We supply sewing heads to mills that close jute and burlap sacks, and their sack-closing benches need a new head.
Please design an industrial overedging bag sewing machine: the head only, without bench, motor or thread stand.

1. It joins two plies along the sack's edge with a two-thread overedge seam (stitch type 502), 8 to 12 mm deep, in thread up to 0.8 mm thick.
2. It sews 2,000 stitches a minute through a full shift.
3. Stitch length adjusts from 7 to 13 mm with hand tools. The usual setting is 8 mm.
4. Folded corners 14 mm thick must pass under the raised feet. A treadle chain works the lift and must hang clear of the belt.
5. The feet press with at least 60 N, adjustable downward for light cloth.
6. Piercing the thickest seam takes up to 130 N. Our customers stock round-shank needles of system 9844, size 400.
7. The benches have a belt opening and a 550 W clutch motor. A 20 mm flat belt drives a 150 mm wheel on the head. M6 screws hold the head from below.
8. The sewing surface is at most 130 mm above the bench.
9. The head weighs no more than 28 kg, so that two people can change it.
10. The operator can reach the threads below the sewing surface without tools, and fingers are kept from sliding under the needle while it sews.
11. The mills are dusty and have no compressed air. Operators oil by hand once a shift.
12. We build 400 a year, for the middle of the market.

We are a general machinery works with our own machine shop and fitters. Tooling must pay for itself at this volume, so hard dies for large parts are out. Fitters set each head by hand with ordinary tools.

---

**One shaft below the cloth**

I design for 2,200 stitches a minute and 150 N at the needle, which leaves a margin over the 2,000 and 130 asked. The stitch needs a needle above the cloth and, below it, a looper, something to carry the looper's thread round the edge, and a feed. Most of the motion is therefore in the bed.

One layout puts the main shaft in the arm, with its crank over the needle, and takes the drive down to a second shaft by toothed belt. The looper's point swings about 27 mm each way, so one degree of belt stretch could shift it by 27 × 0.0175 = 0.47 mm along its path, just as it must enter the needle's loop. I put a single crankshaft along the bed instead, with four eccentrics screwed to flats that fix their timing. Only one rod climbs the column.

The shaft's axis is 64 mm above the bench. The 150 mm wheel then hangs 75 − 64 = 11 mm into the belt opening, and the sewing surface comes to 114 mm.

The crank's throw is 25.5 mm. The rod rocks a lever with two equal 97 mm arms, so the needle's stroke is about 51 mm. The needle bar alone weighs about 85 g. At 2,200 a minute it sees 0.0255 × 230² = 1,350 m/s², or 115 N, nearly as much as the piercing force. The moving parts must therefore stay light. The rod is a 6 mm tube with a 2 mm bore. Even if its thread's core ran the whole 191.5 mm, it would buckle only at about 1.4 kN. The bore also carries oil from the upper ball joint to the crank pin.

**Catching two threads**

The eccentrics move across the bed, while the looper and spreader swing along it. Each strap therefore drives its lever through a 16 mm ball in split bronze seats. I considered cams with return springs. At the looper's point the acceleration is at least 0.027 × 230² ≈ 1,430 m/s², so every 20 g there would need 29 N of spring or more. Eccentrics drive both ways and need none.

The looper's eccentric has a 5 mm throw on a 29 mm arm. A lever riding loose on the cross shaft, a link and a rocker enlarge the motion. The looper swings just behind the rising needle and enters its loop. The spreader's eccentric, with 8.5 mm of throw, rocks the cross shaft itself. A long lever on the shaft's front end pulls a ball-jointed rod, and this swings a fork that lifts the looper's thread past the sack's edge. The fork's pivot is skewed by 12° and 9°, which takes the fork behind the looper but in front of the needle.

The looper, spreader and needle guard are hardened O1. The guard's lips stand 0.05 mm from a 4 mm blade. A slot, a clamp and shims set these pieces to the needle, so the castings need not hold the last tenths.

**Moving the sack**

One eccentric swings a rocker that carries the feed bar; another, in the bar's fork, lifts it. Changing eccentrics to alter the stitch would mean stripping the shaft, so the feed rod's stud slides in a slot in the rocker. At the usual setting the rod pulls 34.7 mm from the rocker's axis, and the feed bar's pivot is at 66 mm: 4.2 × 66 / 34.7 = 8.0 mm. At the slot's ends the same rule gives 5.6 and 15.6 mm. The slot is curved about the crankshaft, so the dog works in about the same place at every setting.

Two feet rock on one holder. Two leaf springs inside the arm press on their bars, and a T-screw sets the load. The lift pin travels 19.5 mm in its slot. After the slack is taken up, the feet rise 18.7 mm above the plate. From a straight lifter tail the chain would hang into the wheel, so I bend the tail back by 22°; the chain then hangs about 12 mm behind the wheel.

**Frame, making and fitting**

Bed and arm are separate sand castings in iron, which damps well and needs only patterns at 400 a year. The split leaves the bed open while its linkages go in. The arm is hollow with walls of about 5.5 mm, and the swinging cover is cast aluminium, to hold the mass down. The cover turns on an upright pin. A sprung bolt, lifted 6 mm by hand, frees it.

The needle's, looper's and spreader's levers have bosses in several planes, so they are investment castings in steel, reamed and tapped in jigs. The crankshaft is an investment casting in 42CrMo4 with ground journals. Shafts are cut from hardened stock and run in bronze bushes reamed in line. Posts and rollers are turned; the face cover, side guard, shield, edge guide and tension bracket are cut from sheet. Screws, dowels, collars, wrapped bushes, oilers and the needle are bought.

The bushes go in first, then looper linkage, cross shaft, straps and feed rocker. The crankshaft is fed through three of the eccentrics, the lift eccentric goes on its left end, and housing, wheel and feed bar follow. Next come looper blade, spreader and dog. The arm is dowelled on over the needle rod, and lever, needle bar, plates and feet follow. The fitter then sets looper, spreader and guard, and adds thread guides, oilers, side guard and covers.

**Against the brief**

1. Seam: the guide and the plate's tongue set 10 mm, within the 8 to 12 asked: met. A 0.8 mm thread fits the 1.4 mm needle eye. Stitch formation is to be tested. The needle has only an estimated 0.5 mm of margin inside the spreader's loop, and thread friction affects it. The looper's thread has a fixed retainer and no moving take-up. If its loops stay slack, one must be added.
2. Speed: designed for 2,200; a full shift at 2,000 is to be tested. The inner lever's clamp holds an estimated 36 N m against 21 reversing.
3. Stitch length: met, about 6 to 15 mm against 7 to 13. Beyond about 10 mm the dog's front teeth rise further than I'd like, to an estimated 2.8 mm at the longest stitch. A smaller throw for the lift eccentric has to be worked out. At the limits of tolerance the dog may use all of its 1.0 mm side room; if it touches, the plate's slots must be widened.
4. Thickness: met with the soles level. Over the dog at its highest, 18.7 − 2.8 = 15.9 mm remains. A hanging sole can tip by 3.8°, so a thick corner may have to push it level, which is to be tried. Left of the feet, the face cover's edge is 16 mm above the plate. At the longest stitch the dog can lift a stiff corner to 14 + 2.8 = 16.8 mm, so it may rub there until the dog's lift is cut. The chain clears the belt if the motor's pulley stands under the wheel and is no larger.
5. Foot pressure: an estimated 70 N on the bare plate against the 60 asked, to be measured; the T-screw eases it to about 8 N. It rises by about 6 N per mm of cloth. Both bars rise together, so the feet follow uneven cloth only by rocking.
6. Piercing: designed for 150 N, to be tested. The bar takes the stocked needle; another blade size means resetting the guard.
7. Bench: met for the 150 mm wheel and M6 screws; the bench's hole pattern, belt opening and motor pulley are to be asked of the buyer. The rim has a 21 mm flat land for the 20 mm belt but no crown, so tracking depends on pulley alignment. The rim must be crowned unless the motor's pulley is. At 14 mm of cloth, piercing takes 150 × 0.014 × 33.3 = 70 W; friction is to be measured against the motor's 550 W.
8. Surface height: met, 114 mm against at most 130.
9. Mass: met, 24 kg against at most 28.
10. Access: met by the latched cover. Guarding is missed, because it holds only with the feet down. The finger guard's lower wire is 7.5 mm above the plate and stops a finger sliding in from the front. Alone it would leave the sides open, and more wires on the feet would rise into the spreader's path. The face cover therefore reaches down on the left to 16 mm above the plate, which lets a 14 mm corner through and leaves a gap of about 9 mm over the foot's wire. On the right, a sheet guard 30 mm high stands on the cloth plate, outside the spreader's sweep. With the feet raised, the front wire is 7.5 + 18.7 = 26 mm above the plate, and a finger passes under it. On the left, the foot's wire has then risen too, and a finger can pass through the 16 mm under the face cover. Before the head is released to operators, fingers must also be kept out when the needle runs like this. Either a guard that stays down on the cloth, in front and on the left, or a link from the lifter that stops the drive has to be worked out; the model has neither.
11. Oil and dust: cups, wicks and two oilers suit hand oiling, and nothing needs compressed air, but there are no shaft seals; these have to be worked out. Dust resistance, and whether one filling lasts a shift, are to be tested.
12. Volume and price: the processes suit 400 a year; not costed. The price and the payback of patterns and wax dies must be worked out before release.

design.py (build123d, millimetres) builds the pieces and their assembly, and ends with product, the parts list, where each made piece names the folder of its shop programs. Its other words: bodies: what moves as one, the first standing still; joins: how the copies of a body hold; joints: a tree, each at 0 in the pose drawn; after: joints that move first; stops: copies that meet at the end of a range; loops: pins that close a linkage; followers: pushed along until they touch; springs: their two ends; cables: drawn only; order: each copy with the way it comes from, and how far; show: about six seconds of the product at work; stands: false if it is held, hung or bolted down; mounted: what a wall, door or bench holds; yearly: how many are made in a year; spec: the ratings, loads, sizes and flows of such a product; tolerances: datums, sizes and fits that matter, by piece. Part 1 of 4:

FILE: design.py
"""Overedging bag sewing machine: one needle, a lower looper and a forked spreader (stitch 502)."""
from math import acos, asin, atan2, degrees, radians, sin, sqrt, tan

from build123d import *


# Fits: holes are reamed to size, play and grip are on the shaft
PLAY, END, SHIM_T = 0.04, 0.2, 1  # shims of 0.3 to 1.7 set looper and spreader to the needle
BUSH_GRIP, BAR_BUSH_GRIP = 0.04, 0.03  # bushes are pressed to a gauge, which closes their bores by FREE; those of one shaft are then reamed in line
FREE, TIGHT, SNUG = 0.03, -0.02, -0.01  # reamers over and under size, for bought pins; snug in cast iron
SHAFT_D, BUSH_D, BUSH_L = 15, 20, 16
BAR_D, BAR_BUSH_D, BAR_BUSH_L = 8, 12, 20
PIN_D, PIVOT_D, STEM_D, GUIDE_D = 6, 8, 5, 4.6
PITCH = {3: 0.5, 4: 0.7, 5: 0.8, 6: 1, 7: 0.75, 8: 1.25, 22: 1}
SHOULDER = {4: (3, 7, 7, 3), 8: (6, 11, 13, 5.5)}  # ISO 7379: thread, its length, head, its height

# Frame: x = 0 is the needle, y = 0 the arm's parting, z = 0 the bed's underside
DRAFT, ARM_DRAFT, STOCK = 1, 1.5, 2.5
BASE_LEFT, BASE_RIGHT, BASE_FRONT, BASE_T = -88, 236, -72, 18
LEDGE_T, LEDGE_END, PAD_Z, CASE_FRONT = 22, 132, 20, -43.5
RELIEFS, RELIEF_T = [(-95, -50), (25, 155), (183, 209)], 2.5
HALF, WALL, EDGE_R, COLUMN_X = 40, 5.5, 8, 234
HEAD_LEFT, HEAD_BOTTOM, HEAD_TOP, BOSS_BOTTOM, FACE_T = -18, 200, 338, 163, 1.5
HEAD_NOTCH = [(-30, 336), (-9, 315, 6), (-9, 229, 6), (-30, 202)]
JOINT_LEAN, ROOF_LEAN, SILL_LEAN = 22, 6.5, 8
JOINT = Location((124, 0, 94), (0, -JOINT_LEAN, 0))  # the slanted face between bed and arm
ROOF = Location((33, 0, 287), (0, -ROOF_LEAN, 0))  # the top cover's seat
SILL = Location((24, -40.5, 50), (0, -SILL_LEAN, 0))  # the shield's seat
SHIELD_X, SHIELD_T, SHIELD_R, SHIELD_LINE = (6, 85), 1, 1.5, [(-5.5, 0.5), (5, 0.5), (5, 29.5), (14, 41)]
BRACKET_X = (-84, -71, -10)

# Cloth plate and swing cover
TABLE, PLATE_T, TOE_END = 114, 6, 144
UNDER = TABLE - PLATE_T
THROAT_W, THROAT_T, THROAT_FRONT, THROAT_END = 32, 2.8, -52, 58
HINGE, HINGE_D, HINGE_EAR, LUG_L, COVER_OPEN, COVER_STOP = (-84, 108), 14, 16, 20, 55, 97.5
LATCH, LATCH_LIFT, LATCH_BOTTOM, LATCH_BORE, KNOB_Z, BOLT_L = (124, -61.5), 6, 23, 48, 42, 28
LATCH_SPRING = (5.5, 0.6, LATCH_BOTTOM + LATCH_BORE - KNOB_Z - 5)
FENCE_Y, FENCE_T, FENCE_H, FENCE_FOOT, FENCE_SET = (-78, -46), 1.5, 16, 36, 4  # the edge guide
APRON_Y, APRON_GAP = -5, 16  # the face cover reaches down beside the needle, and a 14 mm corner passes under it
SIDE_X, SIDE_Y, SIDE_H, SIDE_FOOT, SIDE_WING = 50, (-34, 26), 30, 16, (15, -44)  # the side guard stands outside the spreader's sweep

# Drives. Points across the bed are (y, z), points on the front are (x, z)
TURNED = 107  # degrees of the wheel since the needle was lowest
CRANK, CRANK_END, CRANK_BUSHES, HOUSING_D = Vector(5, 64), -16, (19.5, 112, 220), 70
THROW, WEB_T, WEB_GAP, CRANK_PIN_D = 25.5, 8, 16, 12
WHEEL_D, WHEEL_W, WHEEL_BORE, HUB_L, WHEEL_BACK, WHEEL_WEB, WHEEL_CROWN = 150, 27, 12, 29.5, 2.5, 8.5, 3
WHEEL_X = CRANK_BUSHES[2] + BUSH_L + END
WHEEL_KEY = (4, 20, 2.5)  # DIN 6885 A: width, length, depth in the shaft
CRANK_JOURNALS = [(SHAFT_D - PLAY, CRANK_END, CRANK_BUSHES[1] + BUSH_L + 5), (SHAFT_D - PLAY, CRANK_BUSHES[2] - END, WHEEL_X),
                  (WHEEL_BORE - PLAY / 2, WHEEL_X, WHEEL_X + HUB_L)]
ECCENTRIC_D, SMALL_ECCENTRIC_D, ECCENTRIC_L, FEED_ECCENTRIC_L, LIFT_ECCENTRIC_L = 36, 25, 19, 16.5, 18.5
FLAT, FLAT_L, FLAT_PHASE, FELT_D = 0.8, 8, 180, 5  # flats for set screws; those on the crankshaft lie in line and time the eccentrics
BALL_D, BALL_TOP, NECK_D, NECK_R, STUD_L, STUD_THREAD, STUD_SHANK, STRAP_L = 16, 6, 8, 1.5, 11.5, 8.5, 24, 35  # the looper drive's stud ends 0.5 short of its lever's bush
STRAP_STUD, STUD_RELIEFS = 7, {6: (4.6, 1.6), 7: (5.9, 1.5)}  # the thread of the studs under the straps; each thread's relief, diameter and width
SHELL_W, SHELL_L, SHELL_SCREWS, EAR, EAR_T, CAP_H = 9, 26, (-10.5, 10.5), 14, 6, 10.5

# Needle
ROD_X, ROD_Y, NEEDLE_ROD, OIL_D = 200, -9, 191.5, 2
TUBE_D, TUBE_THREAD, ROD_END = 6, 14.5, SHELL_L - 9  # the needle rod's tube and its threads' length; a rod ends so far from its ball's centre
LEVER, LEVER_ARM, LEVER_HUB, LEVER_SHAFT_L, LINK_L, LINK_T = Vector(104, 255), 97, 30, 62, 28, 5
LEVER_FLAT = 0.6  # on the lever's shaft, under its set screw
PLUG_D, PLUG_L, PLUG_HEAD, PLUG_HEAD_T = 22, 10, 25, 2.5  # the plugs' heads tighten on the floors of counterbores in the arm
NEEDLE_Y, CLAMP_PIN, BAR_BELOW, BAR_L = -27, 8.5, 117.5, 219
NEEDLE_L, BLADE_D, SHANK_D, SHANK_L = 49, 4, 3.5, 14
NUT_FLATS, NUT_TOP, NUT_BORE, NUT_CONE, BAR_SLIT = 10, 7.5, 4.6, 30, (0.8, 13)
NEEDLE_BUSHES = (HEAD_TOP - 18, HEAD_BOTTOM + 1)  # the lower one is sunk in the head, 2.5 clear of the raised nut
GUARD_Z, GUARD_T = 96.7, 2.8  # the needle guard lies just under the looper
GUARD_GAP, GUARD_LIP, GUARD_NOTCH = 0.05, 0.5, (1.6, 2)  # its gap to the blade, its lips' radius, and the width and depth of the thread's notch between them
GUARD_FACE = NEEDLE_Y + sqrt((BLADE_D / 2 + GUARD_GAP + GUARD_LIP) ** 2 - (GUARD_NOTCH[0] / 2 + GUARD_LIP) ** 2) - GUARD_LIP

# Looper and spreader; an arm is (length, angle)
CROSS, CROSS_ARM, CROSS_FRONT, CROSS_SHAFT_L, HUB_R = Vector(71, 30), 29, -73, 119, 11.5
STUD_FACE = CROSS_ARM - STUD_L
LOOPER_THROW, LOOPER_PHASE, LOOPER_BALL_Y = 5, 211, -1
LOOPER_DRIVE, LOOPER_DRIVE_Y, LOOPER_DRIVE_L, LOOPER_HUB = (61.5, 146), -34, 38.8, (-19.5, 0)
LOOPER, LOOPER_R, LOOPER_ARM, LOOPER_Y, LOOPER_POST_Y, BLADE_T = Vector(-2, 34), 71, (24.5, -67), -22, -1.5, 2.8
LOOPER_SHAFT, LOOPER_BUSH, DRIVE_BUSH, SPREADER_BUSH = (10, 63), (10, 14, 32), (SHAFT_D, 17, 15), (BAR_D, 10, 30)  # bushes: bore, outside, length
HEEL_R, HEEL_SCREWS, HEEL_SET, GROOVE_R, GROOVE, EYES = 62.5, (53, 46), 2, LOOPER_R - 0.7, (1.5, 0.8), (49, 42, 4.5)  # degrees from the point; the slot sets it 2.5 mm each way
SCARF_W, SCARF_DEPTH, SCARF_AT, POINT_Y, POINT_RISE, POINT_BEVEL = 14, 1.3, 12, -1, 2.5, 27  # in the looper's back, where the spreader's beak takes the thread
SPREADER_THROW, SPREADER_PHASE, SPREADER_BALL_Y, INNER_Y, INNER_L = 8.5, 130, 10.5, 5, 24.8
INNER_EAR, INNER_LEAN = 22, 15  # the inner lever's clamp stops short of the bed's rear wall, and leans away from the looper eccentric
SPREADER_DRIVE, DRIVE_T, DRIVE_HUB_L, DRIVE_SLIT, DRIVE_EYE, SPREADER_ROD = (63, 120), 5.5, 22.5, 1.5, 140, 67
ROD_FLATS = 7  # a spanner holds the spreader rod by them while its nuts are locked
DRIVE_SINK = 0.7  # the drive lever's eye is set back, so that the stud's thread fills its nut
SPREADER_YAW, SPREADER_TILT = 12, 9  # the skewed axis takes the fork behind the looper and in front of the needle
SPREADER = Location((-32, -31.4, 98), (0, 0, SPREADER_YAW)) * Rot(X=90 + SPREADER_TILT)  # the blade's front face
FORK_R, FORK_T, BEAK = (52, 55.5, 59.5), 2.3, 1  # inner edge, root and outer edge; the inner edge clears the cloth
SPREADER_ARM, SPREADER_WEB, SPREADER_HUB = (22.5, -108), 22, 13  # depths in front of the blade
SPREADER_SEAT = SPREADER * Pos(Z=SPREADER_HUB + SPREADER_BUSH[2] + SHIM_T) * Rot(X=180)
RETAINER, RETAINER_R, RETAINER_SWEEP = [(-79, -47, 101), (-64, -47, 101), (-64, -35, 101)], 4, 302
RETAINER_EYE = Pos(RETAINER[2]) * Pos(X=RETAINER_R)
COLLARS, FLOAT = {8: (16, 8, 4), 10: (20, 10, 5)}, 0.03  # DIN 705 A: outside, width, set screw; they take up the end play

# Feed
FEED_THROW, LIFT_THROW, FEED_PHASE, FEED_ROD, FEED_X, FEED_W = 2.1, 1.3, 172, 72, -3, 10
ROCKER, ROCKER_ARM, ROCKER_T, ROCKER_HUB, ROCKER_SHAFT_L = Vector(56, 28), 66, 8.5, 16.6, 57
FEED_PIVOT_L, FEED_EYE_L, FEED_PLAY, FEED_END = 30, 29.85, 0.01, 0.05  # the feed bar's long eye and the rocker run close, which keeps the dog off the sides of its slots
ROCKER_X, FEED_EYE, FORK_DROP = FEED_X + FEED_W / 2 + FEED_END, ROCKER + (0, ROCKER_ARM), 30
ROCKER_LEAN, STITCH_SET, STITCH_RANGE = 1.5, -3, (-17.2, 19)  # degrees: the rocker at mid-stroke, the stud in its slot (8 mm), and from there to the slot's ends (15 and 6 mm)
SLOT_CENTRE = (CRANK - ROCKER).rotate(Axis.Z, -ROCKER_LEAN)  # the slot is curved about the crankshaft, so the dog works about one place at every stitch length
STITCH_STUD = SLOT_CENTRE + polar(FEED_ROD, STITCH_SET)
TENON_W, TENON_L, STITCH_PIN_D = 7, 10, 12
TOOTH_PITCH, TOOTH_H, DOG_SEAT, DOG_ROWS, DOG_END, ROW_W, SEAM = 5, 1.5, 101, [(-10, -37), (3.5, 3)], 18, 6, 10
DOG_ROOM = (11, 10)  # ahead of the rows and behind them, for every stitch length
ECCENTRICS = [(86.5, LOOPER_PHASE, 1), (55, SPREADER_PHASE, -1), (2.8, FEED_PHASE, 1), (CRANK_END, FEED_PHASE, 1)]  # foot, phase, and the way that each points

# Presser feet
PRESSER_BARS, PRESSER_Y, PRESSER_FOOT, PRESSER_L, FOOT_LIFT, YOKE_T, HOLDER_H = (-7, 8), 2, 134.5, 209, 19.5, 12, 9
SOLE_Z, SOLE_W, SOLE_PIVOT, TONGUE = TABLE, 8, Vector(-7, 122.5), (FEED_X - 3, FEED_X + 3)
SOLE_PIN, SOLE_PIN_D, SOLE_PIN_HOLE = 7.5, 3, 4  # behind the pivot: it ties the soles and limits their rocking
FINGER_GUARD, FINGER_GUARD_R = [(-11, -11, 122.5), (-11, -41, 122.5), (6, -41, 122.5), (6, -41, 131.5), (-9, -41, 131.5)], 3
LIFTER, LIFTER_T, LIFTER_W, LIFTER_LEAN, LIFT_PIN = Vector(66, 246), 8, 15, 13.5, Vector(0.5, 234)
LIFTER_KNEE, LIFTER_BEND, LIFTER_R, LIFTER_TAIL = 70, 22, 16, 126  # the tail is bent back, so that the treadle's chain hangs behind the belt
SLOT_PLAY, LIFT_GUIDE_FOOT, LIFT_GUIDE_H = 0.15, 1.5 * PIVOT_D, 16  # the guide's metal under and over the lift pin's centre
LIFT_SLOT = (LIFT_PIN.Y + SLOT_PLAY, LIFT_PIN.Y + FOOT_LIFT - SLOT_PLAY)  # it guides the lift pin, and its ends stop it
FINGER_WAY, FINGER_DROP, FINGER_W = 188.5, 6.5, 14  # the finger's face is level at half lift, and clear of the pin at rest
LIFTER_EAR, LIFTER_BACK = Vector(0, 28), HALF + 4.1 + LIFTER_T
LIFTER_STOP, LIFTER_SPRING = LIFTER + Vector(55, LIFTER_W / 2 + 4.35).rotate(Axis.Z, LIFTER_LEAN), (9, 1.2, 68)  # the spring returns the lever to a lug on the arm
LEAF_W, LEAF_T, LEAF_BEND, LEAF_R, LEAF_FORK, LEAF_TAIL, LEAF_SCREW, LEAF_REST = 16, 2, 7, 12, 108, 65, 12, 57
PRESSURE_RANGE = (0, 1080)  # degrees of the T-screw: 70 to 8 N on the bare plate; it also screws further in, and right out

# Thread guides and tensioners
DISC_T, DISCS, CUP_TOP, NUT_H, LOCK_H, POST_FLATS, NOTCH_W = 0.8, (28, 20), 9.6, 7, 2.7, 8, 4
SPRINGS, SPRING_D, SPRING_WIRE = (26, 8), 8, 0.9
TENSION_RANGES = [(-3420, 1440), (-900, 180)]  # degrees of the nuts: 19 to 5 N on the discs, 16 to 1 N at the take-up; they also screw right off
LOW_LINE, LOW_W, LOW_T, LOW_R = [(20, 1.5), (1.5, 1.5), (1.5, 27)], 16, 3, 3
EYE_Z, SLEEVE_L, SLEEVE_LEAN = 9.5, 24, 24
WIRE_D, LOOPER_EYE, EYE_SWEEP = 2, (7.5, 12, 4), 290  # the eye's stem, neck and radius
GUARD_STEM, GUARD_R, GUARD_SWEEP = (-6, 11), (4, 5), 280


def polar(r, angle):
    return Vector(r, 0).rotate(Axis.Z, angle)


def heading(v):
    return degrees(atan2(v.Y, v.X))


def meet(p, a, q, b, side=1):
    """The point a from p and b from q, to the left (1) or right (-1) of the line from p to q."""
    d = (q - p).length
    return p + polar(a, heading(q - p) + side * degrees(acos((a * a + d * d - b * b) / (2 * a * d))))


def front(p, y, angle=0):
    """A place in a plane parallel to the front; its z points at the operator."""
    return Location((p.X, y, p.Y), (90, 0, angle))


def across(p, x, angle=0):
    """A place in a plane across the bed; its z points at the handwheel."""
    return Location((x, p.X, p.Y), (90, 90, 0)) * Rot(Z=angle)


def seat(at, out=(0, 0, 1)):
    """The mouth of a hole, or the face that a screw bears on."""
    return Location(Plane(at, z_dir=out))


def radial(r, angle, z):
    return Location(Plane(polar(r, angle) + (0, 0, z), (0, 0, 1), polar(1, angle)))


X, Y, Z = Vector(1, 0, 0), Vector(0, 1, 0), Vector(0, 0, 1)
ORIGIN, FLIP = Vector(), Rot(X=180)
RAISED = Z * (WHEEL_D / 2 - CRANK.Y)  # the wheel hangs below the bed, in the table's belt opening
FRONT, ACROSS = Plane.XZ, Plane.YZ


def corner(angle, z):
    """A seat on the column's rounded front corner."""
    return Location((COLUMN_X - EDGE_R - 1, EDGE_R - HALF, z), (0, 0, angle)) * front(ORIGIN, -EDGE_R - 0.3, -SLEEVE_LEAN)


# Seats that a hole and its screw, pin or fitting share
ARM_SCREWS = [JOINT * Pos(43, y, -10) * FLIP for y in (-14, 18)]  # from the crank chamber
LUG_SCREW = JOINT * Pos(70, 52, 10)
DOWELS = [JOINT * Pos(x, y) for x, y in [(43, 2), (84, 52)]]
PLATE_SCREWS = [seat((x, y, TABLE)) for x, y in [(27, 29), (41, 73), (130, -32)]]
HINGE_SCREW = seat((*HINGE, TABLE))
PLATE_HOLES = [(-8, 105), (6, 66), (19, 45), (30, 96), (48, 52), (70, 69), (92, -19), (119, 9), (63, -47), (137, -41)]
OILER, SIGHT_OILER = (203, 0, 307), seat((104.5, -6, TABLE))
THROAT_SCREWS = [seat((FEED_X, y, TABLE)) for y in (36, 49)]
DOG_SCREWS = [seat((FEED_X, y, DOG_SEAT + 4)) for y in (2, 13)]
BRACKET_SCREWS, BRACKET_DOWELS = [[seat((-77.5, y, 10), -Z) for y in ys] for ys in [(-33.5, -21), (-42.5, -12)]]
SHAFT_SCREW = SPREADER_SEAT * radial(BAR_D / 2 + 10, -90, -8.5)
NEEDLE_GUARD_SCREWS = [seat((27.5, y, GUARD_Z + GUARD_T)) for y in (-3, 5)]
FENCE_SCREWS = [seat((SEAM + 22, y, TABLE + FENCE_T)) for y in (-70, -54)]
SIDE_SCREWS = [seat((SIDE_X + 8, y, TABLE + FENCE_T)) for y in (-24, 16)]
TABLE_SCREWS = [seat((x, y, 0), -Z) for x, y in [(-20, -60), (222, -58), (0, 76), (222, 73)]]
SHIELD_SCREWS = [SILL * Pos(x, -1, 1) for x in (12, 80)]
FACE_SCREWS = [seat((HEAD_LEFT - FACE_T, y, z), -X) for y, z in [(-13, 328), (20, 210)]]
HOUSING_SCREW = seat((230, CRANK.X + HOUSING_D / 2 + 14.7, CRANK.Y), Y)  # its tip sits in a spot in the housing
OIL_CUPS = [seat((157, CASE_FRONT, 81), -Y), seat((223.5, CASE_FRONT, 85), -Y), SILL * Pos(47, -1, 1)]
OIL_WAYS = (170, 90, 143)  # the side from which oil reaches each of the crankshaft's bushes
LEVER_CUPS = [seat((LEVER.X, side * (HALF + 3.5), LEVER.Y + 19), (0, side * 7, 3)) for side in (-1, 1)]  # they aim at the bushes' oil holes
CROSS_BUSHES = [front(CROSS, y, -SILL_LEAN) for y in (LOOPER_DRIVE_Y - END, INNER_Y + INNER_L + END + BUSH_L)]
CROSS_OIL, DRIVE_OIL = CROSS_BUSHES[1] * radial(16, 90, BUSH_L / 2), radial(HUB_R, 80, -LOOPER_DRIVE_L / 2)
CRANK_OIL = across(CRANK, CRANK_BUSHES[0]) * radial(16, OIL_WAYS[0], BUSH_L / 2)
LOOPER_BUSH_SEAT = front(LOOPER, LOOPER_POST_Y + LOOPER_BUSH[2], 60)
FEED_OIL = seat((FEED_X, 25, DOG_SEAT), (0, 4, 5))  # a wick in it wipes the lift eccentric
LOOPER_EYELET = SILL * Pos(0, 0.5, 0)
LOW_BRACKET = Location((-45, -35, PAD_Z), (0, 0, -34))
LOW_SCREW, LOW_POST = Pos(0, 14, 3), seat((0, 0, 20), -Y)
ARM_POST, NOTCH = front(Vector(127, 278), -HALF, 70), Vector(DISCS[0] / 2 - 0.5, 0)  # a pin in their notch keeps the large discs from turning
SUPPORTS = [corner(45, 264), corner(70, 236), front(Vector(143, 77), CASE_FRONT, -SLEEVE_LEAN),
            front(Vector(148, 288), -HALF, -90), front(Vector(89, 277), -HALF)]
SUPPORT_EYE, SUPPORT_SCREW = seat((0, 0, EYE_Z), Y), Pos(0, 0, EYE_Z + STEM_D / 2 + 4)
LOW_GUIDE, LOW_GUIDE_EYE, TOP_GUIDE_EYE = front(Vector(20, 213), -47), Vector(-7, 25), Vector(0, 15)
LOW_GUIDE_SCREW = seat((20 - STEM_D / 2 - 4, -47, 207), -X)
LEAF = Location((PRESSER_BARS[1], PRESSER_Y, 277.5), (0, 0, 6.5)) * Pos(LEAF_FORK - 8, 0, 0)
LEAVES = [LEAF, LEAF * Pos(Z=LEAF_T + 0.02)]
T_SCREW, T_NUT_Z = LEAVES[1] * Pos(LEAF_SCREW, 0, LEAF_T / 2), 302.5
T_NUT = Pos(T_SCREW.position.X, T_SCREW.position.Y, T_NUT_Z)
CLAMP_SCREW, CLAMP_POST, CLAMP_ROLLER = radial(BAR_D / 2 + 10, 180, -0.5), seat((-1, -21.5, 2), -Y), seat((21, -21.5, 8.5), -Y)
YOKE_SCREW = seat((PRESSER_BARS[0] - BAR_D / 2 - 4, 0, 0), -X)
HOLDER_SCREWS = [seat((x + way * (BAR_D / 2 + 4), 0, 5), X * way) for x, way in zip(PRESSER_BARS, (-1, 1))]
SOLE_SEAT = across(SOLE_PIVOT + (PRESSER_Y, 0), TONGUE[1] + SOLE_W)
FINGER_GUARD_SCREW = seat(Vector(FINGER_GUARD[0]) + (0, -4, WIRE_D / 2 + 4))
PLUGS = [front(LEVER, -HALF - 2, 65), front(LEVER, HALF + 2) * FLIP]
RETAINER_SCREW, EYELET_SCREW = seat(Vector(RETAINER[0]) + (3.5, 0, 5)), LOOPER_EYELET * seat((0, -5, -4.5), -Y)
KEY_ROOM, KEY_ROOM_Z = [Vector(44.5, y) for y in (20, 30)], 24  # to reach the spreader strap's cap screw
SPRING_ANCHOR = LIFTER + LIFTER_EAR - X * (LIFTER_SPRING[2] + 4)
SPRING_POSTS = [front(p, LIFTER_BACK) * FLIP for p in (SPRING_ANCHOR, LIFTER + LIFTER_EAR)]
TOE_CUT = [Vector(x, UNDER + 10) for x in (98, TOE_END - 1)]
LUG_CUT = [Vector(p.X, p.Z) for p in ((LUG_SCREW * Pos(x, 0, 7)).position for x in (-22, 7))]

# Seats on the moving pieces, from each one's own origin
WHEEL_SCREW = Rot(Z=150) * Pos(WHEEL_BORE / 2 + 0.4, 0, HUB_L - 7) * Rot(Y=78) * Pos(Z=5)  # it leans, so that a hex key clears the rim
JOURNAL_R = (SHAFT_D - PLAY) / 2

ECCENTRIC_SCREWS = [radial(JOURNAL_R - FLAT + 6, way * (phase - FLAT_PHASE), FLAT_L / 2) for _, phase, way in ECCENTRICS]
LEVER_SCREW, INNER_SCREW = radial(JOURNAL_R - LEVER_FLAT + 4, 90, -LEVER_HUB / 2), Rot(Z=-INNER_LEAN) * seat((-14, 8, -INNER_EAR / 2), Y)
STUD_SEAT, STUD_FLAT = Location(Plane((LEVER_ARM - STUD_L, 0, -ROD_Y - LEVER_HUB / 2), Y, X)), 13.5
STUD_SCREW = STUD_SEAT * radial((NECK_D - PLAY / 2) / 2 - FLAT + 6, 0, -STUD_FLAT)  # under the arm's top opening
WHEEL_KEYSEAT = radial(WHEEL_BORE / 2 - WHEEL_KEY[2], 0, WHEEL_X + HUB_L / 2)
STRAP_SOCKET, STRAP_FELT = Location(Plane((STRAP_L, 0, 0), Z, X)), radial(ECCENTRIC_D / 2 + 9, 180, 0)
DRIVE_SCREW, ROCKER_SCREW = seat((8, 14, -14), X), radial((BAR_D - PLAY) / 2 + 4, 45, 12.5)

LOOPER_SCREWS, LOOPER_EYES = [polar(HEEL_R, a) for a in HEEL_SCREWS], [polar(GROOVE_R, a) for a in EYES]
HUB_SCREWS = [radial((LOOPER_SHAFT[0] - PLAY) / 2 + 4, 120, z) for z in (-4, -16.5)]
LIFTER_END = Pos(LIFTER_KNEE, 0, LIFTER_T / 2) * Rot(Y=LIFTER_BEND) * Pos(LIFTER_TAIL, 0)
SPREADER_SCREWS = [polar(44, -72), polar(38, -81)]
LEAF_TIP, T_BAR = Rot(Y=-LEAF_BEND) * Pos(-LEAF_FORK, 0, 0), radial(0, -6.5, 45)
GUARD_SEAT = TOP_GUIDE_EYE + (0, 6.5)
GUARD_SCREW = seat(GUARD_SEAT + Y * (WIRE_D / 2 + 4), Y)


# Steps of modelling

def outline(*corners):
    """A face through corners (x, y), or (x, y, radius) where they are rounded."""
    points, ends, arcs = [Vector(*tuple(c)[:2]) for c in corners], [], []
    for k, (p, c) in enumerate(zip(points, corners)):
        a, b = (points[k - 1] - p).normalized(), (points[(k + 1) % len(points)] - p).normalized()
        r, half = c[2] if isinstance(c, tuple) and len(c) == 3 else 0, radians(a.get_angle(b)) / 2
        ends.append((p + a * (r / tan(half)), p + b * (r / tan(half))))
        if r:
            arcs.append(Edge.make_three_point_arc(ends[k][0], p + (a + b).normalized() * (r / sin(half) - r), ends[k][1]))
    face = Face(Wire(arcs + [Edge.make_line(ends[k - 1][1], ends[k][0]) for k in range(len(ends))]))
    return face if face.normal_at().Z > 0 else -face


def box(x0, x1, y0, y1, *r):
    return outline((x0, y0, *r), (x1, y0, *r), (x1, y1, *r), (x0, y1, *r))


def disc(r, at=ORIGIN):
    return Face(Wire.make_circle(r, Plane(at)))


def hexagon(flats):
    return outline(*[polar(flats / sqrt(3), a) for a in range(0, 360, 60)])


def web(p, r, q, s):
    """Two eyes and the tapered web between them."""
    way, lean = heading(q - p), degrees(acos((r - s) / (q - p).length))
    a, b, c, d = p + polar(r, way + lean), p + polar(r, way - lean), q + polar(s, way - lean), q + polar(s, way + lean)
    return Face(Wire([Edge.make_three_point_arc(a, p - polar(r, way), b), Edge.make_line(b, c), Edge.make_three_point_arc(c, q + polar(s, way), d), Edge.make_line(d, a)]))


def arc_slot(r, a0, a1, width):
    return Face(Edge.make_circle(r, start_angle=a0, end_angle=a1).offset_2d(width / 2))


def blend(r, *faces):
    """The faces as one, with its inside corners rounded."""
    return Face(faces[0].fuse(*faces[1:]).faces()[0].outer_wire().offset_2d(r).offset_2d(-r))


def pad(face, z0, z1, on=Plane.XY, taper=0, mode=Mode.ADD):
    """Sketches the face at z0 on the plane and extrudes it to z1."""
    plane = Plane(on).offset(z0) if isinstance(on, Location) else on.offset(z0)
    with BuildSketch(plane) as sketch:
        add(face)
    return extrude(sketch.sketch, z1 - z0, dir=plane.z_dir, taper=taper, mode=mode)


def cut(face, z0, z1, on=Plane.XY, taper=0):
    pad(face, z0, z1, on, taper, Mode.SUBTRACT)


def spin(*corners, at=Location(), mode=Mode.ADD):
    """Revolves corners (r, z) about z."""
    with BuildSketch(Plane(at * Rot(X=90))) as sketch:
        add(outline(*corners))
    revolve(sketch.sketch, Axis(at), mode=mode)


def nearest(part, *points):
    return [part.edges().sort_by_distance(p)[0] for p in points]


def rod(*steps, edge=0.4, at=Location()):
    """A turned shank from steps (diameter, z0, z1), with chamfered ends."""
    corners = [(d / 2, z) for d, *ends in steps for z in ends]
    (r0, z0), (r1, z1) = corners[0], corners[-1]
    spin((0, z0), (r0 - edge, z0), (r0, z0 + edge), *corners[1:-1], (r1, z1 - edge), (r1 - edge, z1), (0, z1), at=at)


def hole(at, d, depth, kind="drill", sink=0, lead=2, floor=0):
    """A drilled, flat-bottomed, bored, reamed or tapped hole under a seat, down to the drill's point or to a flat floor."""
    r, core, end = d / 2, d / 2, depth
    if kind == "tap":
        core, end = (d - PITCH[d]) / 2, floor or depth + 2 * PITCH[d]
    mouth = [(sink / 2, lead), (sink / 2, 0), (r, r - sink / 2)] if sink else [(r, lead)]
    run_on = [(r, -depth), (core, -depth)] if kind == "tap" else []
    spin((0, lead), *mouth, *run_on, (core, -end), (0, -end - (0 if floor or kind in ("flat", "bore") else 0.6 * core)), at=at, mode=Mode.SUBTRACT)


def groove(d, r, z):
    """A round-bottomed groove, down to diameter d."""
    with Locations((0, 0, z)):
        Torus(d / 2 + r, r, mode=Mode.SUBTRACT)


def key_outline(width, length, _):
    return web(Vector((width - length) / 2, 0), width / 2, Vector((length - width) / 2, 0), width / 2)


def keyway(key, bore):
    """Its section, toward +x."""
    half = (key[0] + FREE) / 2
    return box(0, bore / 2 + key[0] - key[2] + 0.3, -half, half)


def bend(section, r, *points):
    """Sweeps a section along straights with bends of radius r."""
    with BuildLine() as path:
        FilletPolyline(*points, radius=r)
    sweep(section.moved(Location(Plane(points[0], z_dir=path.line % 0))), path.line)


# Frame

def bed_body():
    """The bed as cast, before its crank chamber is cored out."""
    rear, notch_x, notch_y = 84, -22, -4
    left = [(BASE_LEFT, notch_y, 3), (BASE_LEFT, BASE_FRONT, 3)]
    with BuildPart() as bed:
        pad(outline(*left, (BASE_RIGHT, BASE_FRONT, 3), (BASE_RIGHT, rear, 6), (notch_x, rear, 6), (notch_x, notch_y, 6)), -STOCK, BASE_T, taper=DRAFT)
        pad(outline(*left, (LEDGE_END, BASE_FRONT), (LEDGE_END, -38), (-30, -38, 6), (-30, notch_y)), -STOCK, LEDGE_T, taper=DRAFT)
        cut(disc(26, CROSS + (0, 12)), HALF, 80, FRONT)  # scoop under the spreader drive lever
        cut(outline((BASE_FRONT, BASE_T), (BASE_FRONT + 8.5, LEDGE_T + 1), (BASE_FRONT, LEDGE_T + 1)), 78, LEDGE_END, ACROSS)  # ramp that lifts the latch bolt
        cut(box(36.5, 108, -34.5, 30, 4), -STOCK, LEDGE_T, taper=-DRAFT)  # floor opening
        for plan, top in [(box(109.5, BASE_RIGHT, -45, 60.5, 10), JOINT), (box(18, 124, -45, -35.3, 3), SILL),  # crank case and sill
                          (disc(6, Vector(CROSS.X, OIL_CUPS[2].position.Y)), SILL)]:  # boss under the sill's oil cup
            add(pad(plan, -STOCK, 150, taper=DRAFT, mode=Mode.PRIVATE).split(Plane(top).offset(STOCK), Keep.BOTTOM))
        boss = blend(10, disc(19, CROSS), outline((44, 10), (98, 10), (98, 16), (44, 16)), box(CROSS.X - 19, CROSS.X + 19, 12, CROSS.Y))
        add(pad(boss, 38, 55, FRONT, mode=Mode.PRIVATE) & pad(box(40, 102, -49.5, -30), 0, 60, taper=DRAFT, mode=Mode.PRIVATE))
        pad(blend(4, box(19.6, 35.4, -11, 83, 4), box(24, 50, 64, 83, 6)), -STOCK, UNDER + STOCK, taper=DRAFT)  # bearing wall
        pad(box(28, 118, 31.4, 45.4), -STOCK, 46, taper=DRAFT)  # rear wall
        pad(box(-8, 26, -3.5, 12, 4), -STOCK, 42, taper=DRAFT)
        pad(box(-14, 10, -4.5, 30, 4), -STOCK, 44, taper=DRAFT)  # looper post
        pad(box(-19, 1, 45, 67, 4), -STOCK, 38, taper=DRAFT)  # feed rocker lug
        fillet(nearest(bed, *[(x, y, BASE_T) for x, y in [(180, -45), (72, 45), (20, 45)]]), 2.5)
    return bed.part


def bed_room():
    """The crank chamber, open to the floor and to the column."""
    left, right = [(JOINT * Pos(s, 0, -12)).position for s in (6, 102)]
    with BuildPart() as room:
        pad(outline((left.X, -25), (right.X, -25), (right.X, right.Z), (left.X, left.Z)), -47, 37.5, FRONT)
        fillet(room.edges().filter_by(lambda e: e.center().Z > 0), 5)
        pad(box(175, right.X - 2, -33, 34, 6), 70, 170)
        pad(box(205, 229, -34, 40, 6), -25, 14)  # room to spot-face the arm screws' seats
        cut(box(-45, -18, 78, 92, 3), 217.5, 230, ACROSS)  # rib round the oil way
    return room.part


def make_bed():
    with BuildPart() as bed:
        add(bed_body())
        add(bed_room(), mode=Mode.SUBTRACT)
        split(bisect_by=Plane.XY)
        for x0, x1 in RELIEFS:
            cut(box(x0, x1, -90, 90), 0, RELIEF_T)
        cut(web(KEY_ROOM[0], 8, KEY_ROOM[1], 8), 0, KEY_ROOM_Z)
        cut(box(-30, 135, -50, 70), 0, 30, JOINT)
        cut(box(-10, 86.5, -8, 8), 0, 8, SILL)
        cut(box(15, 55, -15, 90), UNDER, TABLE)
        cut(box(15, 40, -15, 16), GUARD_Z, TABLE)
        cut(box(-110, -20, -49, 20, 11), PAD_Z, 25)
        cut(box(-25, 12, 22, 55, 8), -LOOPER_POST_Y, 9, FRONT)
        hole(across(CRANK, BASE_RIGHT), HOUSING_D, 21, "bore")
        hole(across(CRANK, 138), BUSH_D, 120, "ream")  # a guide bush in the housing's bore leads the tools, so all three seats are in line
        hole(across(ROCKER, -20) * FLIP, BAR_BUSH_D, 58, "ream")
        hole(front(CROSS, -50), BUSH_D, 98, "ream")
        hole(front(LOOPER, LOOPER_POST_Y), LOOPER_BUSH[1], LOOPER_BUSH[2] + 1, "ream")
        hole(LOOPER_BUSH_SEAT * radial(14, 90, LOOPER_BUSH[2] / 2), 3, 8)
        hole(CROSS_OIL, 4, 7)
        hole(seat((*LATCH, LEDGE_T)), 6.5, 5)
        for s in NEEDLE_GUARD_SCREWS:
            hole(s * Pos(Z=-GUARD_T), 3, 8, "tap")
        hole(HOUSING_SCREW, 6, 18, "tap", lead=7)
        for s in ARM_SCREWS:
            hole(s * Pos(Z=3), 11, 3, "flat")
            hole(s, 6.6, 11)
        hole(LUG_SCREW * Pos(Z=-10), 6, 11.5, "tap")
        for s in DOWELS:
            hole(s, PIN_D + SNUG, 13, "ream")
        for s in PLATE_SCREWS[:2]:
            hole(s * Pos(Z=-PLATE_T), 4, 8, "tap")
        for s in BRACKET_SCREWS:
            hole(s, 6.6, 12)
            hole(s * Pos(Z=10), 11, 10, "flat")
        for s in BRACKET_DOWELS:
            hole(s * Pos(Z=10 - RELIEF_T), 5 + SNUG, PAD_Z, "ream")
        for s in TABLE_SCREWS:
            hole(s, 6, 10, "tap")
        for s in SHIELD_SCREWS:
            hole(s * Pos(Z=-1), 3, 6.5, "tap")
        for s, depth in zip(OIL_CUPS, (9, 25, 20)):
            hole(s, 4 + SNUG, depth, "ream")
        hole(CRANK_OIL, 3, 8)
        hole(LOOPER_EYELET, WIRE_D + 0.1, 8)
        hole(EYELET_SCREW, 3, 5, "tap")
        hole(SUPPORTS[2], STEM_D, 9, "ream")
        hole(LOW_BRACKET * LOW_SCREW * Pos(Z=-3), 4, 7, "tap")
    return bed.part


def arm_body():
    """The arm as cast, solid, and running on past its foot and its face."""
    side = outline((112, 60), (COLUMN_X, 60), (COLUMN_X, 308, 45), (33, 285, 42), (27, HEAD_TOP, 10), (-35, HEAD_TOP), (-35, HEAD_BOTTOM), (22, HEAD_BOTTOM, 12),
                   (52, 226, 70), (108, 239, 150), (177, 223, 30), (162, 130, 30), (144, UNDER + STOCK, 15), (112, UNDER + STOCK, 10))
    def rear(face, reach):
        add(pad(face, 0, reach, FRONT, ARM_DRAFT, Mode.PRIVATE).mirror(FRONT))
    with BuildPart() as half:
        pad(side, 0, HALF, FRONT, ARM_DRAFT)
        fillet(half.faces().sort_by(Axis.Y)[0].edges(), EDGE_R)
        pad(box(55, 160, -12, STOCK, 3).moved(Location((ROOF.position.X, ROOF.position.Z), ROOF_LEAN)), 0, 32, FRONT, ARM_DRAFT)  # top cover's seat
        pad(disc(18.3, LEVER), 30, HALF + 2, FRONT, ARM_DRAFT)
        pad(disc(5.5, LEVER + Y * 18.5), 30, HALF + 2, FRONT, ARM_DRAFT)  # for the oil cup
    with BuildPart() as arm:
        add([half.part, half.part.mirror(FRONT)])
        spin((0, 285), (15, 285), (9, OILER[2] + STOCK), (0, OILER[2] + STOCK), at=Pos(OILER[0], 0, 0))
        boss = box(-16, 17, BOSS_BOTTOM, 210)  # of the presser bars
        pad(boss, 0, 9, FRONT, ARM_DRAFT)
        rear(boss, 13)
        fillet([e for e in arm.edges() if 170 < e.center().Z < 195 and 10 < abs(e.center().X) < 20 and abs(e.center().Y) > 8], 6)
        lug = pad(box(9, 31, 201.2, 214.3), 0, 54, FRONT, ARM_DRAFT, Mode.PRIVATE)  # of the lower roller guide
        add(lug.fillet(8, lug.faces().sort_by(Axis.Y)[0].edges().filter_by(Axis.Z)))
        for boss, reach in [(disc(12, LIFTER), HALF + 4 + STOCK), (disc(5.5, LIFTER_STOP), LIFTER_BACK), (disc(7, SPRING_ANCHOR), LIFTER_BACK)]:
            rear(boss, reach)
        flare = pad(box(208, COLUMN_X, 110, 262), 0, 60, FRONT, ARM_DRAFT, Mode.PRIVATE).mirror(FRONT)  # the column deepens toward its foot
        flare = flare.split(Plane((0, 38, 262), z_dir=(0, -6, -1)))
        add(flare.fillet(EDGE_R, [e for e in flare.edges() if e.length > 100 and e.center().Y > 30]))
        rear(box(58, 97, -12, 13, 2).moved(Location((JOINT.position.X, JOINT.position.Z), JOINT_LEAN)), 59)  # lug
    return arm.part


def arm_room():
    """The inside of the arm, open at its face, its foot and its top."""
    side = outline((172, 85), (COLUMN_X - 6.5, 85), (COLUMN_X - 6.5, 301, 39), (27, 278.5, 36), (22.5, 319, 4), (-45, 319), (-45, 220), (35, 220, 8), (51, 230.5, 60),
                   (108, 244, 150), (183.5, 226.5, 35), (172, 135, 30))
    with BuildPart() as room:
        pad(side, WALL - HALF, HALF - WALL, FRONT)
        fillet(room.edges().filter_by(lambda e: abs(e.center().Y) > 30 and e.center().X > -40 and e.center().Z > 90), 3)
        pad(box(64, 154, -24, 4, 8), -12, 25, ROOF)
        for z0, z1 in [(17, HALF), (-HALF, -17)]:  # bosses of the needle lever's bushes
            cut(web(LEVER, 15, LEVER - Y * 12, 12), z0, z1, FRONT)
        for z0, z1 in [(25, HALF), (-HALF, -25)]:  # ribs round their oil ways
            cut(disc(6, LEVER + Y * 14), z0, z1, FRONT)
        rest = (LEAF * Pos(LEAF_REST, 0, -LEAF_T / 2 - 6)).position
        cut(disc(6, Vector(rest.X, rest.Z)), -HALF, -8, FRONT)  # ledge under the leaf springs' tails
        for y0, y1 in [(4, 9), (31, HALF)]:  # its lips
            cut(disc(11, Vector(rest.X, rest.Z)), -y1, -y0, FRONT)
    return room.part

def make_arm():
    with BuildPart() as arm:
        add(arm_body())
        add(arm_room(), mode=Mode.SUBTRACT)
        split(bisect_by=Plane(JOINT))
        split(bisect_by=ACROSS.offset(HEAD_LEFT))
        cut(web(TOE_CUT[0], 10, TOE_CUT[1], 10), -50, 50, FRONT)
        cut(box(50, 160.5, -40, 40), 0, 5, ROOF)
        cut(disc(14, Vector(OILER[:2])), OILER[2], 315)
        cut(outline(*HEAD_NOTCH), HALF - 7, HALF + 1, FRONT)
        cut(disc(14, LIFTER), -HALF - 10, -HALF - 4, FRONT)
        low, high = [Vector(LIFT_PIN.X, z) for z in LIFT_SLOT]
        cut(web(low, PIVOT_D / 2 + SLOT_PLAY, high, PIVOT_D / 2 + SLOT_PLAY), -HALF - 1, -30, FRONT)
        for s in ARM_SCREWS:
            hole(s * Pos(Z=-10), 6, 11.5, "tap")
        cut(web(LUG_CUT[0], 7, LUG_CUT[1], 7), -70, 6.5 - LUG_SCREW.position.Y, FRONT)
        hole(LUG_SCREW * Pos(Z=-10) * FLIP, 6.6, 13)
        for s in DOWELS:
            hole(s * FLIP, PIN_D + FREE, 11.5, "ream")
        hole(front(LEVER, -HALF - 2), BUSH_D, 86, "ream")
        for s in PLUGS:
            hole(s, PLUG_HEAD + 0.5, PLUG_HEAD_T, "flat")
            hole(s, PLUG_D, PLUG_L + 1.8, "tap")
        for x, y, foot in [(0, NEEDLE_Y, HEAD_BOTTOM), *[(x, PRESSER_Y, BOSS_BOTTOM) for x in PRESSER_BARS]]:
            hole(seat((x, y, HEAD_TOP)), BAR_BUSH_D, 24, "ream")
            hole(seat((x, y, 222)), BAR_BUSH_D, 225 - foot, "ream")  # from above too: the upper bore guides the tools, so both are in line
        for s in LEVER_CUPS:
            hole(s, 4 + SNUG, 7, "ream")
            hole(s, 2.5, 25)
        hole(front(LIFTER, HALF + 4) * FLIP, 6, 12, "tap")
        hole(SPRING_POSTS[0], 3, 8.5, "tap")
        hole(seat(OILER), 8, 22, "tap")
        hole(T_NUT, 6, 16.5, "tap")
        hole(ARM_POST, 4, 8, "tap")
        hole(ARM_POST * Pos(NOTCH), 3, 9)
        hole(seat((OILER[0] + 8, -13.5, OILER[2] - 4)), 3, 18)  # vent
        hole(PLATE_SCREWS[2] * Pos(Z=-PLATE_T - 11.5) * FLIP, 4, 13, "tap")
        for s in FACE_SCREWS:
            hole(s * Pos(Z=-FACE_T), 4, 8, "tap")
        for s in SUPPORTS[:2] + SUPPORTS[3:]:
            hole(s, STEM_D, 9, "ream")
        hole(LOW_GUIDE * Rot(X=-90), STEM_D + 0.3, 13)
        hole(LOW_GUIDE_SCREW, 4, 7, "tap", lead=5)
        for x, z in [(3, 309), (6, 280)]:  # oil holes for the link's pins
            hole(front(Vector(x, z), -HALF), 5, 7)
    return arm.part


def throat_outline(play=0):
    half = THROAT_W / 2 + play
    return outline((FEED_X - half, THROAT_FRONT), (FEED_X, THROAT_FRONT), (FEED_X + half, THROAT_FRONT + 9), (FEED_X + half, THROAT_END + play, half - 1), (FEED_X - half, THROAT_END + play, half - 1))

def make_cloth_plate():
    (x, y), r = HINGE, HINGE_EAR
    with BuildPart() as plate:
        pad(outline((45, -27, 25), (56, -52), (80, -70, 4), (104, -50, 20), (TOE_END - 1, -46, 2), (TOE_END - 1, 78, 3), (54, 82, 8), (42, 117, 10),
                    (-50, 117, 20), (-64, y + r, 10), (x - r, y + r, 4), (x - r, y - r, r - 0.5), (-72, y - r, 3), (-72, 20, 3), (-19, -10), (-15, -10), (-15, 29, 3), (9, 29, 3), (9, -8), (32, -8, 20)), UNDER, TABLE)
        cut(throat_outline(0.1), TABLE - THROAT_T, TABLE)
        for s in PLATE_SCREWS:
            hole(s, 4.5, 7, sink=9)
        for s in THROAT_SCREWS:
            hole(s * Pos(Z=-THROAT_T), 3, 4, "tap")
        for p in PLATE_HOLES:
            hole(seat((*p, TABLE)), 4.5, 7)
        hole(SIGHT_OILER, 6, 8, "tap")
        hole(HINGE_SCREW, 6.6, 7, sink=13.5)
        for s in SIDE_SCREWS:
            hole(s * Pos(Z=-FENCE_T), 4, PLATE_T + 2, "tap")
    return plate.part


def make_throat_plate():
    with BuildPart() as plate:
        pad(throat_outline(), TABLE - THROAT_T, TABLE)
        for x, y in DOG_ROWS:
            cut(box(x - ROW_W / 2 - 0.5, x + ROW_W / 2 + 0.5, y - DOG_ROOM[0], DOG_END + DOG_ROOM[1], 1.6), UNDER, TABLE)
        # needle slot, stitch tongue and the spreader's way
        cut(outline((-2.5, NEEDLE_Y - 3, 2.4), (2.5, NEEDLE_Y - 3, 2.4), (2.5, -20, 1.5), (SEAM, -23, 3), (SEAM, -31, 2), (20, -31), (20, -14), (-2.5, -14, 2)), UNDER, TABLE)
        for s in THROAT_SCREWS:
            hole(s, 3.4, 4, sink=6.8)
        hole(seat((*tuple(FEED_OIL.position)[:2], TABLE)), 2.5, 4)  # for oil
    return plate.part


def cover_body():
    """The swinging cover as cast, shut; its top face is the parting."""
    def down(face, z):
        pad(-face.mirror(Plane.XZ), 0, TABLE + STOCK - z, Plane((0, 0, TABLE + STOCK), X, -Z), DRAFT)
    with BuildPart() as cover:
        down(outline((-125, 93, 3), (-125, -135, 15), (TOE_END + 2, -135, 10), (TOE_END + 2, -47.5, 3), (104.5, -51.5, 20), (80, -72, 5), (54.5, -53), (49, -39.5, 3),
                     (21.5, -39.5, 3), (FEED_X + 0.5, THROAT_FRONT - 1.5, 3), (-20.5, THROAT_FRONT - 1.5, 1.5), (-20.5, -11, 3), (-73.5, 19, 5), (-73.5, 93, 3)), UNDER)
        down(outline((-104, 112, 3), (-104, -122, 12), (LATCH[0] + 8, -122, 12), (LATCH[0] + 8, LATCH[1]), LATCH, (LATCH[0], -114, 4), (-96, -114, 4), (-96, 112)), 45)
        down(web(Vector(HINGE), 12.5, Vector(-99, 104), 9), UNDER - LUG_L - STOCK)
        down(disc(8.5, Vector(LATCH)), LATCH_BOTTOM - STOCK)
        fillet(nearest(cover, (20, -114, UNDER)), 2.5)
    return cover.part


def make_swing_cover():
    with BuildPart() as cover:
        add(cover_body())
        split(bisect_by=Plane.XY.offset(TABLE), keep=Keep.BOTTOM)
        split(bisect_by=Plane.XY.offset(LATCH_BOTTOM))
        cut(box(-130, -65, HINGE[1] - HINGE_EAR - 1.5, 125), UNDER - END, TABLE)
        hole(seat((*HINGE, UNDER - LUG_L - STOCK), -Z), 19, STOCK, "flat")
        hole(seat((*HINGE, UNDER)), HINGE_D, LUG_L + 4, "ream")
        hole(seat((*LATCH, LATCH_BOTTOM), -Z), 6, LATCH_BORE, "ream")
        cut(web(Vector(LATCH[1], KNOB_Z), 2, Vector(LATCH[1], KNOB_Z + LATCH_LIFT), 2), LATCH[0], TOE_END + 5, ACROSS)
        for s in FENCE_SCREWS:
            hole(s * Pos(Z=-FENCE_T), 4, PLATE_T + 2, "tap")
    return cover.part


def fence_line():
    x, y, z = SEAM + FENCE_T / 2, sum(FENCE_Y) / 2, TABLE + FENCE_T / 2
    return [(SEAM + FENCE_FOOT, y, z), (x, y, z), (x, y, TABLE + FENCE_H)]


def make_edge_guide():
    """The bag's edge runs along it."""
    half = (FENCE_Y[1] - FENCE_Y[0]) / 2
    with BuildPart() as guide:
        bend(box(-FENCE_T / 2, FENCE_T / 2, -half, half), 1.5 * FENCE_T, *fence_line())
        for s in FENCE_SCREWS:
            cut(web(-X * FENCE_SET, 2.25, X * FENCE_SET, 2.25), -FENCE_T, 0, Pos(s.position))
    return guide.part


def make_side_guard():
    """It keeps fingers out from the right; its front wing hangs clear over the swing cover."""
    t, (y0, y1), (x, y) = FENCE_T, SIDE_Y, SIDE_WING
    wall, mid, foot, top = SIDE_X - t / 2, (y0 + y1) / 2, TABLE + t / 2, TABLE + SIDE_H
    with BuildPart() as guard:
        bend(box(-t / 2, t / 2, y0 - mid, y1 - mid), 1.5 * t, (SIDE_X + SIDE_FOOT, mid, foot), (wall, mid, foot), (wall, mid, top))
        pad(outline((x, y), (SIDE_X, y, 3), (SIDE_X, y0 + 1), (SIDE_X - t, y0 + 1), (SIDE_X - t, y + t, 1.5), (x, y + t)), TABLE + 4, top)
        fillet(nearest(guard, (x, y + t / 2, top), (x, y + t / 2, TABLE + 4), (wall, y1, top)), 4)
        for s in SIDE_SCREWS:
            hole(s, 4.5, 3)
    return guard.part


def make_hinge_pin():
    with BuildPart() as pin:
        rod((18, -LUG_L - 6, -LUG_L), (HINGE_D - PLAY, -LUG_L, 0))
        cut(box(-10, 10, -1, 1), -LUG_L - 6, -LUG_L - 4)
        hole(Location(), 6, 12, "tap")
    return pin.part


def make_latch_bolt():
    with BuildPart() as bolt:
        rod((6 - 2 * PLAY, 0, BOLT_L), edge=1)
        hole(radial(3, 0, BOLT_L - 5), 3, 7.5, "tap")
    return bolt.part


def make_latch_knob():
    """The bolt's handle; its shoulder seats on the bolt and its shank runs in the cover's slot."""
    with BuildPart() as knob:
        spin((0, 0), (1.2, 0), (1.5, 0.3), (1.5, 3.9), (1.15, 3.9), (1.15, 5), (2 - PLAY, 5), (2 - PLAY, 13), (5, 15), (5, 19, 1.5), (0, 19))
    return knob.part


def make_top_cover():
    with BuildPart() as cover:
        pad(box(56, 159, -31, 31, 6), 0, 4, taper=3)
        fillet(cover.faces().sort_by(Axis.Z)[-1].edges(), 3)
        pad(box(65, 153, -23, 3, 7), 0, -3.5, taper=3)  # locates it in the arm's opening
        pad(disc(7.2), -3, 0, ROOF.inverse() * T_NUT, 12)
        hole(ROOF.inverse() * T_NUT, 6.6, 8)
    return cover.part


def make_face_cover():
    with BuildPart() as cover:
        pad(outline((-HALF, TABLE + APRON_GAP, 6), (APRON_Y, TABLE + APRON_GAP, 5), (APRON_Y, HEAD_BOTTOM, 5), (HALF, HEAD_BOTTOM, EDGE_R), (HALF, HEAD_TOP, EDGE_R), (-HALF, HEAD_TOP, EDGE_R)),
            HEAD_LEFT - FACE_T, HEAD_LEFT, ACROSS)
        for s in FACE_SCREWS:
            hole(s, 4.5, 3)
    return cover.part


def make_shield():
    with BuildPart() as shield:
        half = (SHIELD_X[1] - SHIELD_X[0]) / 2
        bend(box(-SHIELD_T / 2, SHIELD_T / 2, -half, half), SHIELD_R + SHIELD_T / 2, *[(sum(SHIELD_X) / 2, y, z) for y, z in SHIELD_LINE])
        for s, d in zip([*SHIELD_SCREWS, OIL_CUPS[2]], (3.4, 3.4, 4.5)):
            hole(SILL.inverse() * s, d, 2)
        hole(seat((SHIELD_X[0] + 6, 9.5, 35.3), (0, -11.5, 9)), 3, 2)
    return shield.part


def bracket_body():
    """The spreader's bracket as cast."""
    top = [(-100, 106.5, 3), (-97, 74, 16)]
    with BuildPart() as bracket:
        pad(outline(*top, (-52, 66, 14), (-48, PAD_Z - STOCK), (-5, PAD_Z - STOCK), (-5, 38, 15), (-24, 62, 30), (-38, 106.5, 5)), *BRACKET_X[:2], ACROSS, DRAFT)
        pad(outline(*top, (-64.5, 74, 4), (-69.5, 106.5)), *BRACKET_X[::2], ACROSS, DRAFT)
    return bracket.part


def make_bracket():
    with BuildPart() as bracket:
        add(bracket_body())
        split(bisect_by=Plane.XY.offset(PAD_Z))
        cut(box(-32, 30, -30, 30), 0, 14, SPREADER_SEAT)
        hole(SPREADER_SEAT, BAR_D, 19, "ream")
        hole(SHAFT_SCREW, 5, 12, "tap", lead=4)
        hole(seat((BRACKET_X[1], *RETAINER[0][1:]), X), WIRE_D + 0.1, 9)
        hole(RETAINER_SCREW, 3, 5.5, "tap")
        for s in BRACKET_SCREWS:
            hole(s * Pos(Z=-10), 6, 12, "tap")
        for s in BRACKET_DOWELS:
            hole(s * Pos(Z=-10), 5 + FREE, 12, "ream")
    return bracket.part


def make_bush(bore, d, length, grip=BAR_BUSH_GRIP, oiled=True):
    with BuildPart() as bush:
        rod((d + grip, 0, length), edge=0.5)
        hole(Pos(Z=length), bore + FREE, length + 2, "ream")
        if oiled:
            hole(radial(d / 2, 90, length / 2), 3, 4)
    return bush.part


def make_shaft_bush():
    return make_bush(SHAFT_D, BUSH_D, BUSH_L, BUSH_GRIP)


def make_bar_bush():
    return make_bush(BAR_D, BAR_BUSH_D, BAR_BUSH_L, oiled=False)


def make_looper_bush():
    return make_bush(*LOOPER_BUSH)


def make_spreader_bush():
    return make_bush(*SPREADER_BUSH)


def make_housing():
    mouth = radial(HOUSING_D / 2, OIL_WAYS[2], OIL_CUPS[1].position.X - CRANK_BUSHES[2]).position
    with BuildPart() as housing:
        rod((HOUSING_D - PLAY / 2, 0, BUSH_L), edge=0.8)
        hole(Pos(Z=BUSH_L), BUSH_D, BUSH_L + 2, "ream")
        hole(seat(mouth, mouth - radial(BUSH_D / 2, OIL_WAYS[2], BUSH_L / 2).position), 3, 27)  # from the oil cup to the bush
        hole(radial(HOUSING_D / 2, 0, HOUSING_SCREW.position.X - CRANK_BUSHES[2]), 6.5, 0.8)
    return housing.part


def make_shaft_plug():
    with BuildPart() as plug:
        rod((PLUG_D, -PLUG_L, -PLUG_HEAD_T - 1.5), (PLUG_D - 1.4, -PLUG_HEAD_T - 1.5, -PLUG_HEAD_T), (PLUG_HEAD, -PLUG_HEAD_T, 0), edge=0.6)
        cut(box(-PLUG_HEAD, PLUG_HEAD, -1, 1), -1.5, 0)
    return plug.part


# Crankshaft and wheel


def crank_web():
    return web(ORIGIN + (-6, 0), 20, Vector(THROW, 0), 9)


def make_crankshaft():
    """Along z, with the throw toward +x."""
    inner, outer = WEB_GAP / 2, WEB_GAP / 2 + WEB_T
    with BuildPart() as shaft:
        rod(CRANK_JOURNALS[0], (14, CRANK_JOURNALS[0][2], ROD_X - outer + 1))
        rod((22, ROD_X + outer - 1, CRANK_BUSHES[2] - END), *CRANK_JOURNALS[1:])
        pad(crank_web(), ROD_X - outer, ROD_X - inner)
        pad(crank_web(), ROD_X + inner, ROD_X + outer)
        with Locations((THROW, 0, ROD_X)):
            Cylinder(CRANK_PIN_D / 2, WEB_GAP)
            Sphere((BALL_D - PLAY) / 2)
        roots = shaft.edges().filter_by(GeomType.CIRCLE).filter_by(lambda e: e.is_closed and round(abs(e.arc_center.Z - ROD_X), 3) in (inner, outer))
        fillet(roots, 2)
        for x, _, way in ECCENTRICS:
            cut(box(-10, FLAT - JOURNAL_R, -8, 8), x, x + way * FLAT_L)
        cut(key_outline(*WHEEL_KEY), 0, 4, WHEEL_KEYSEAT)
    return shaft.part
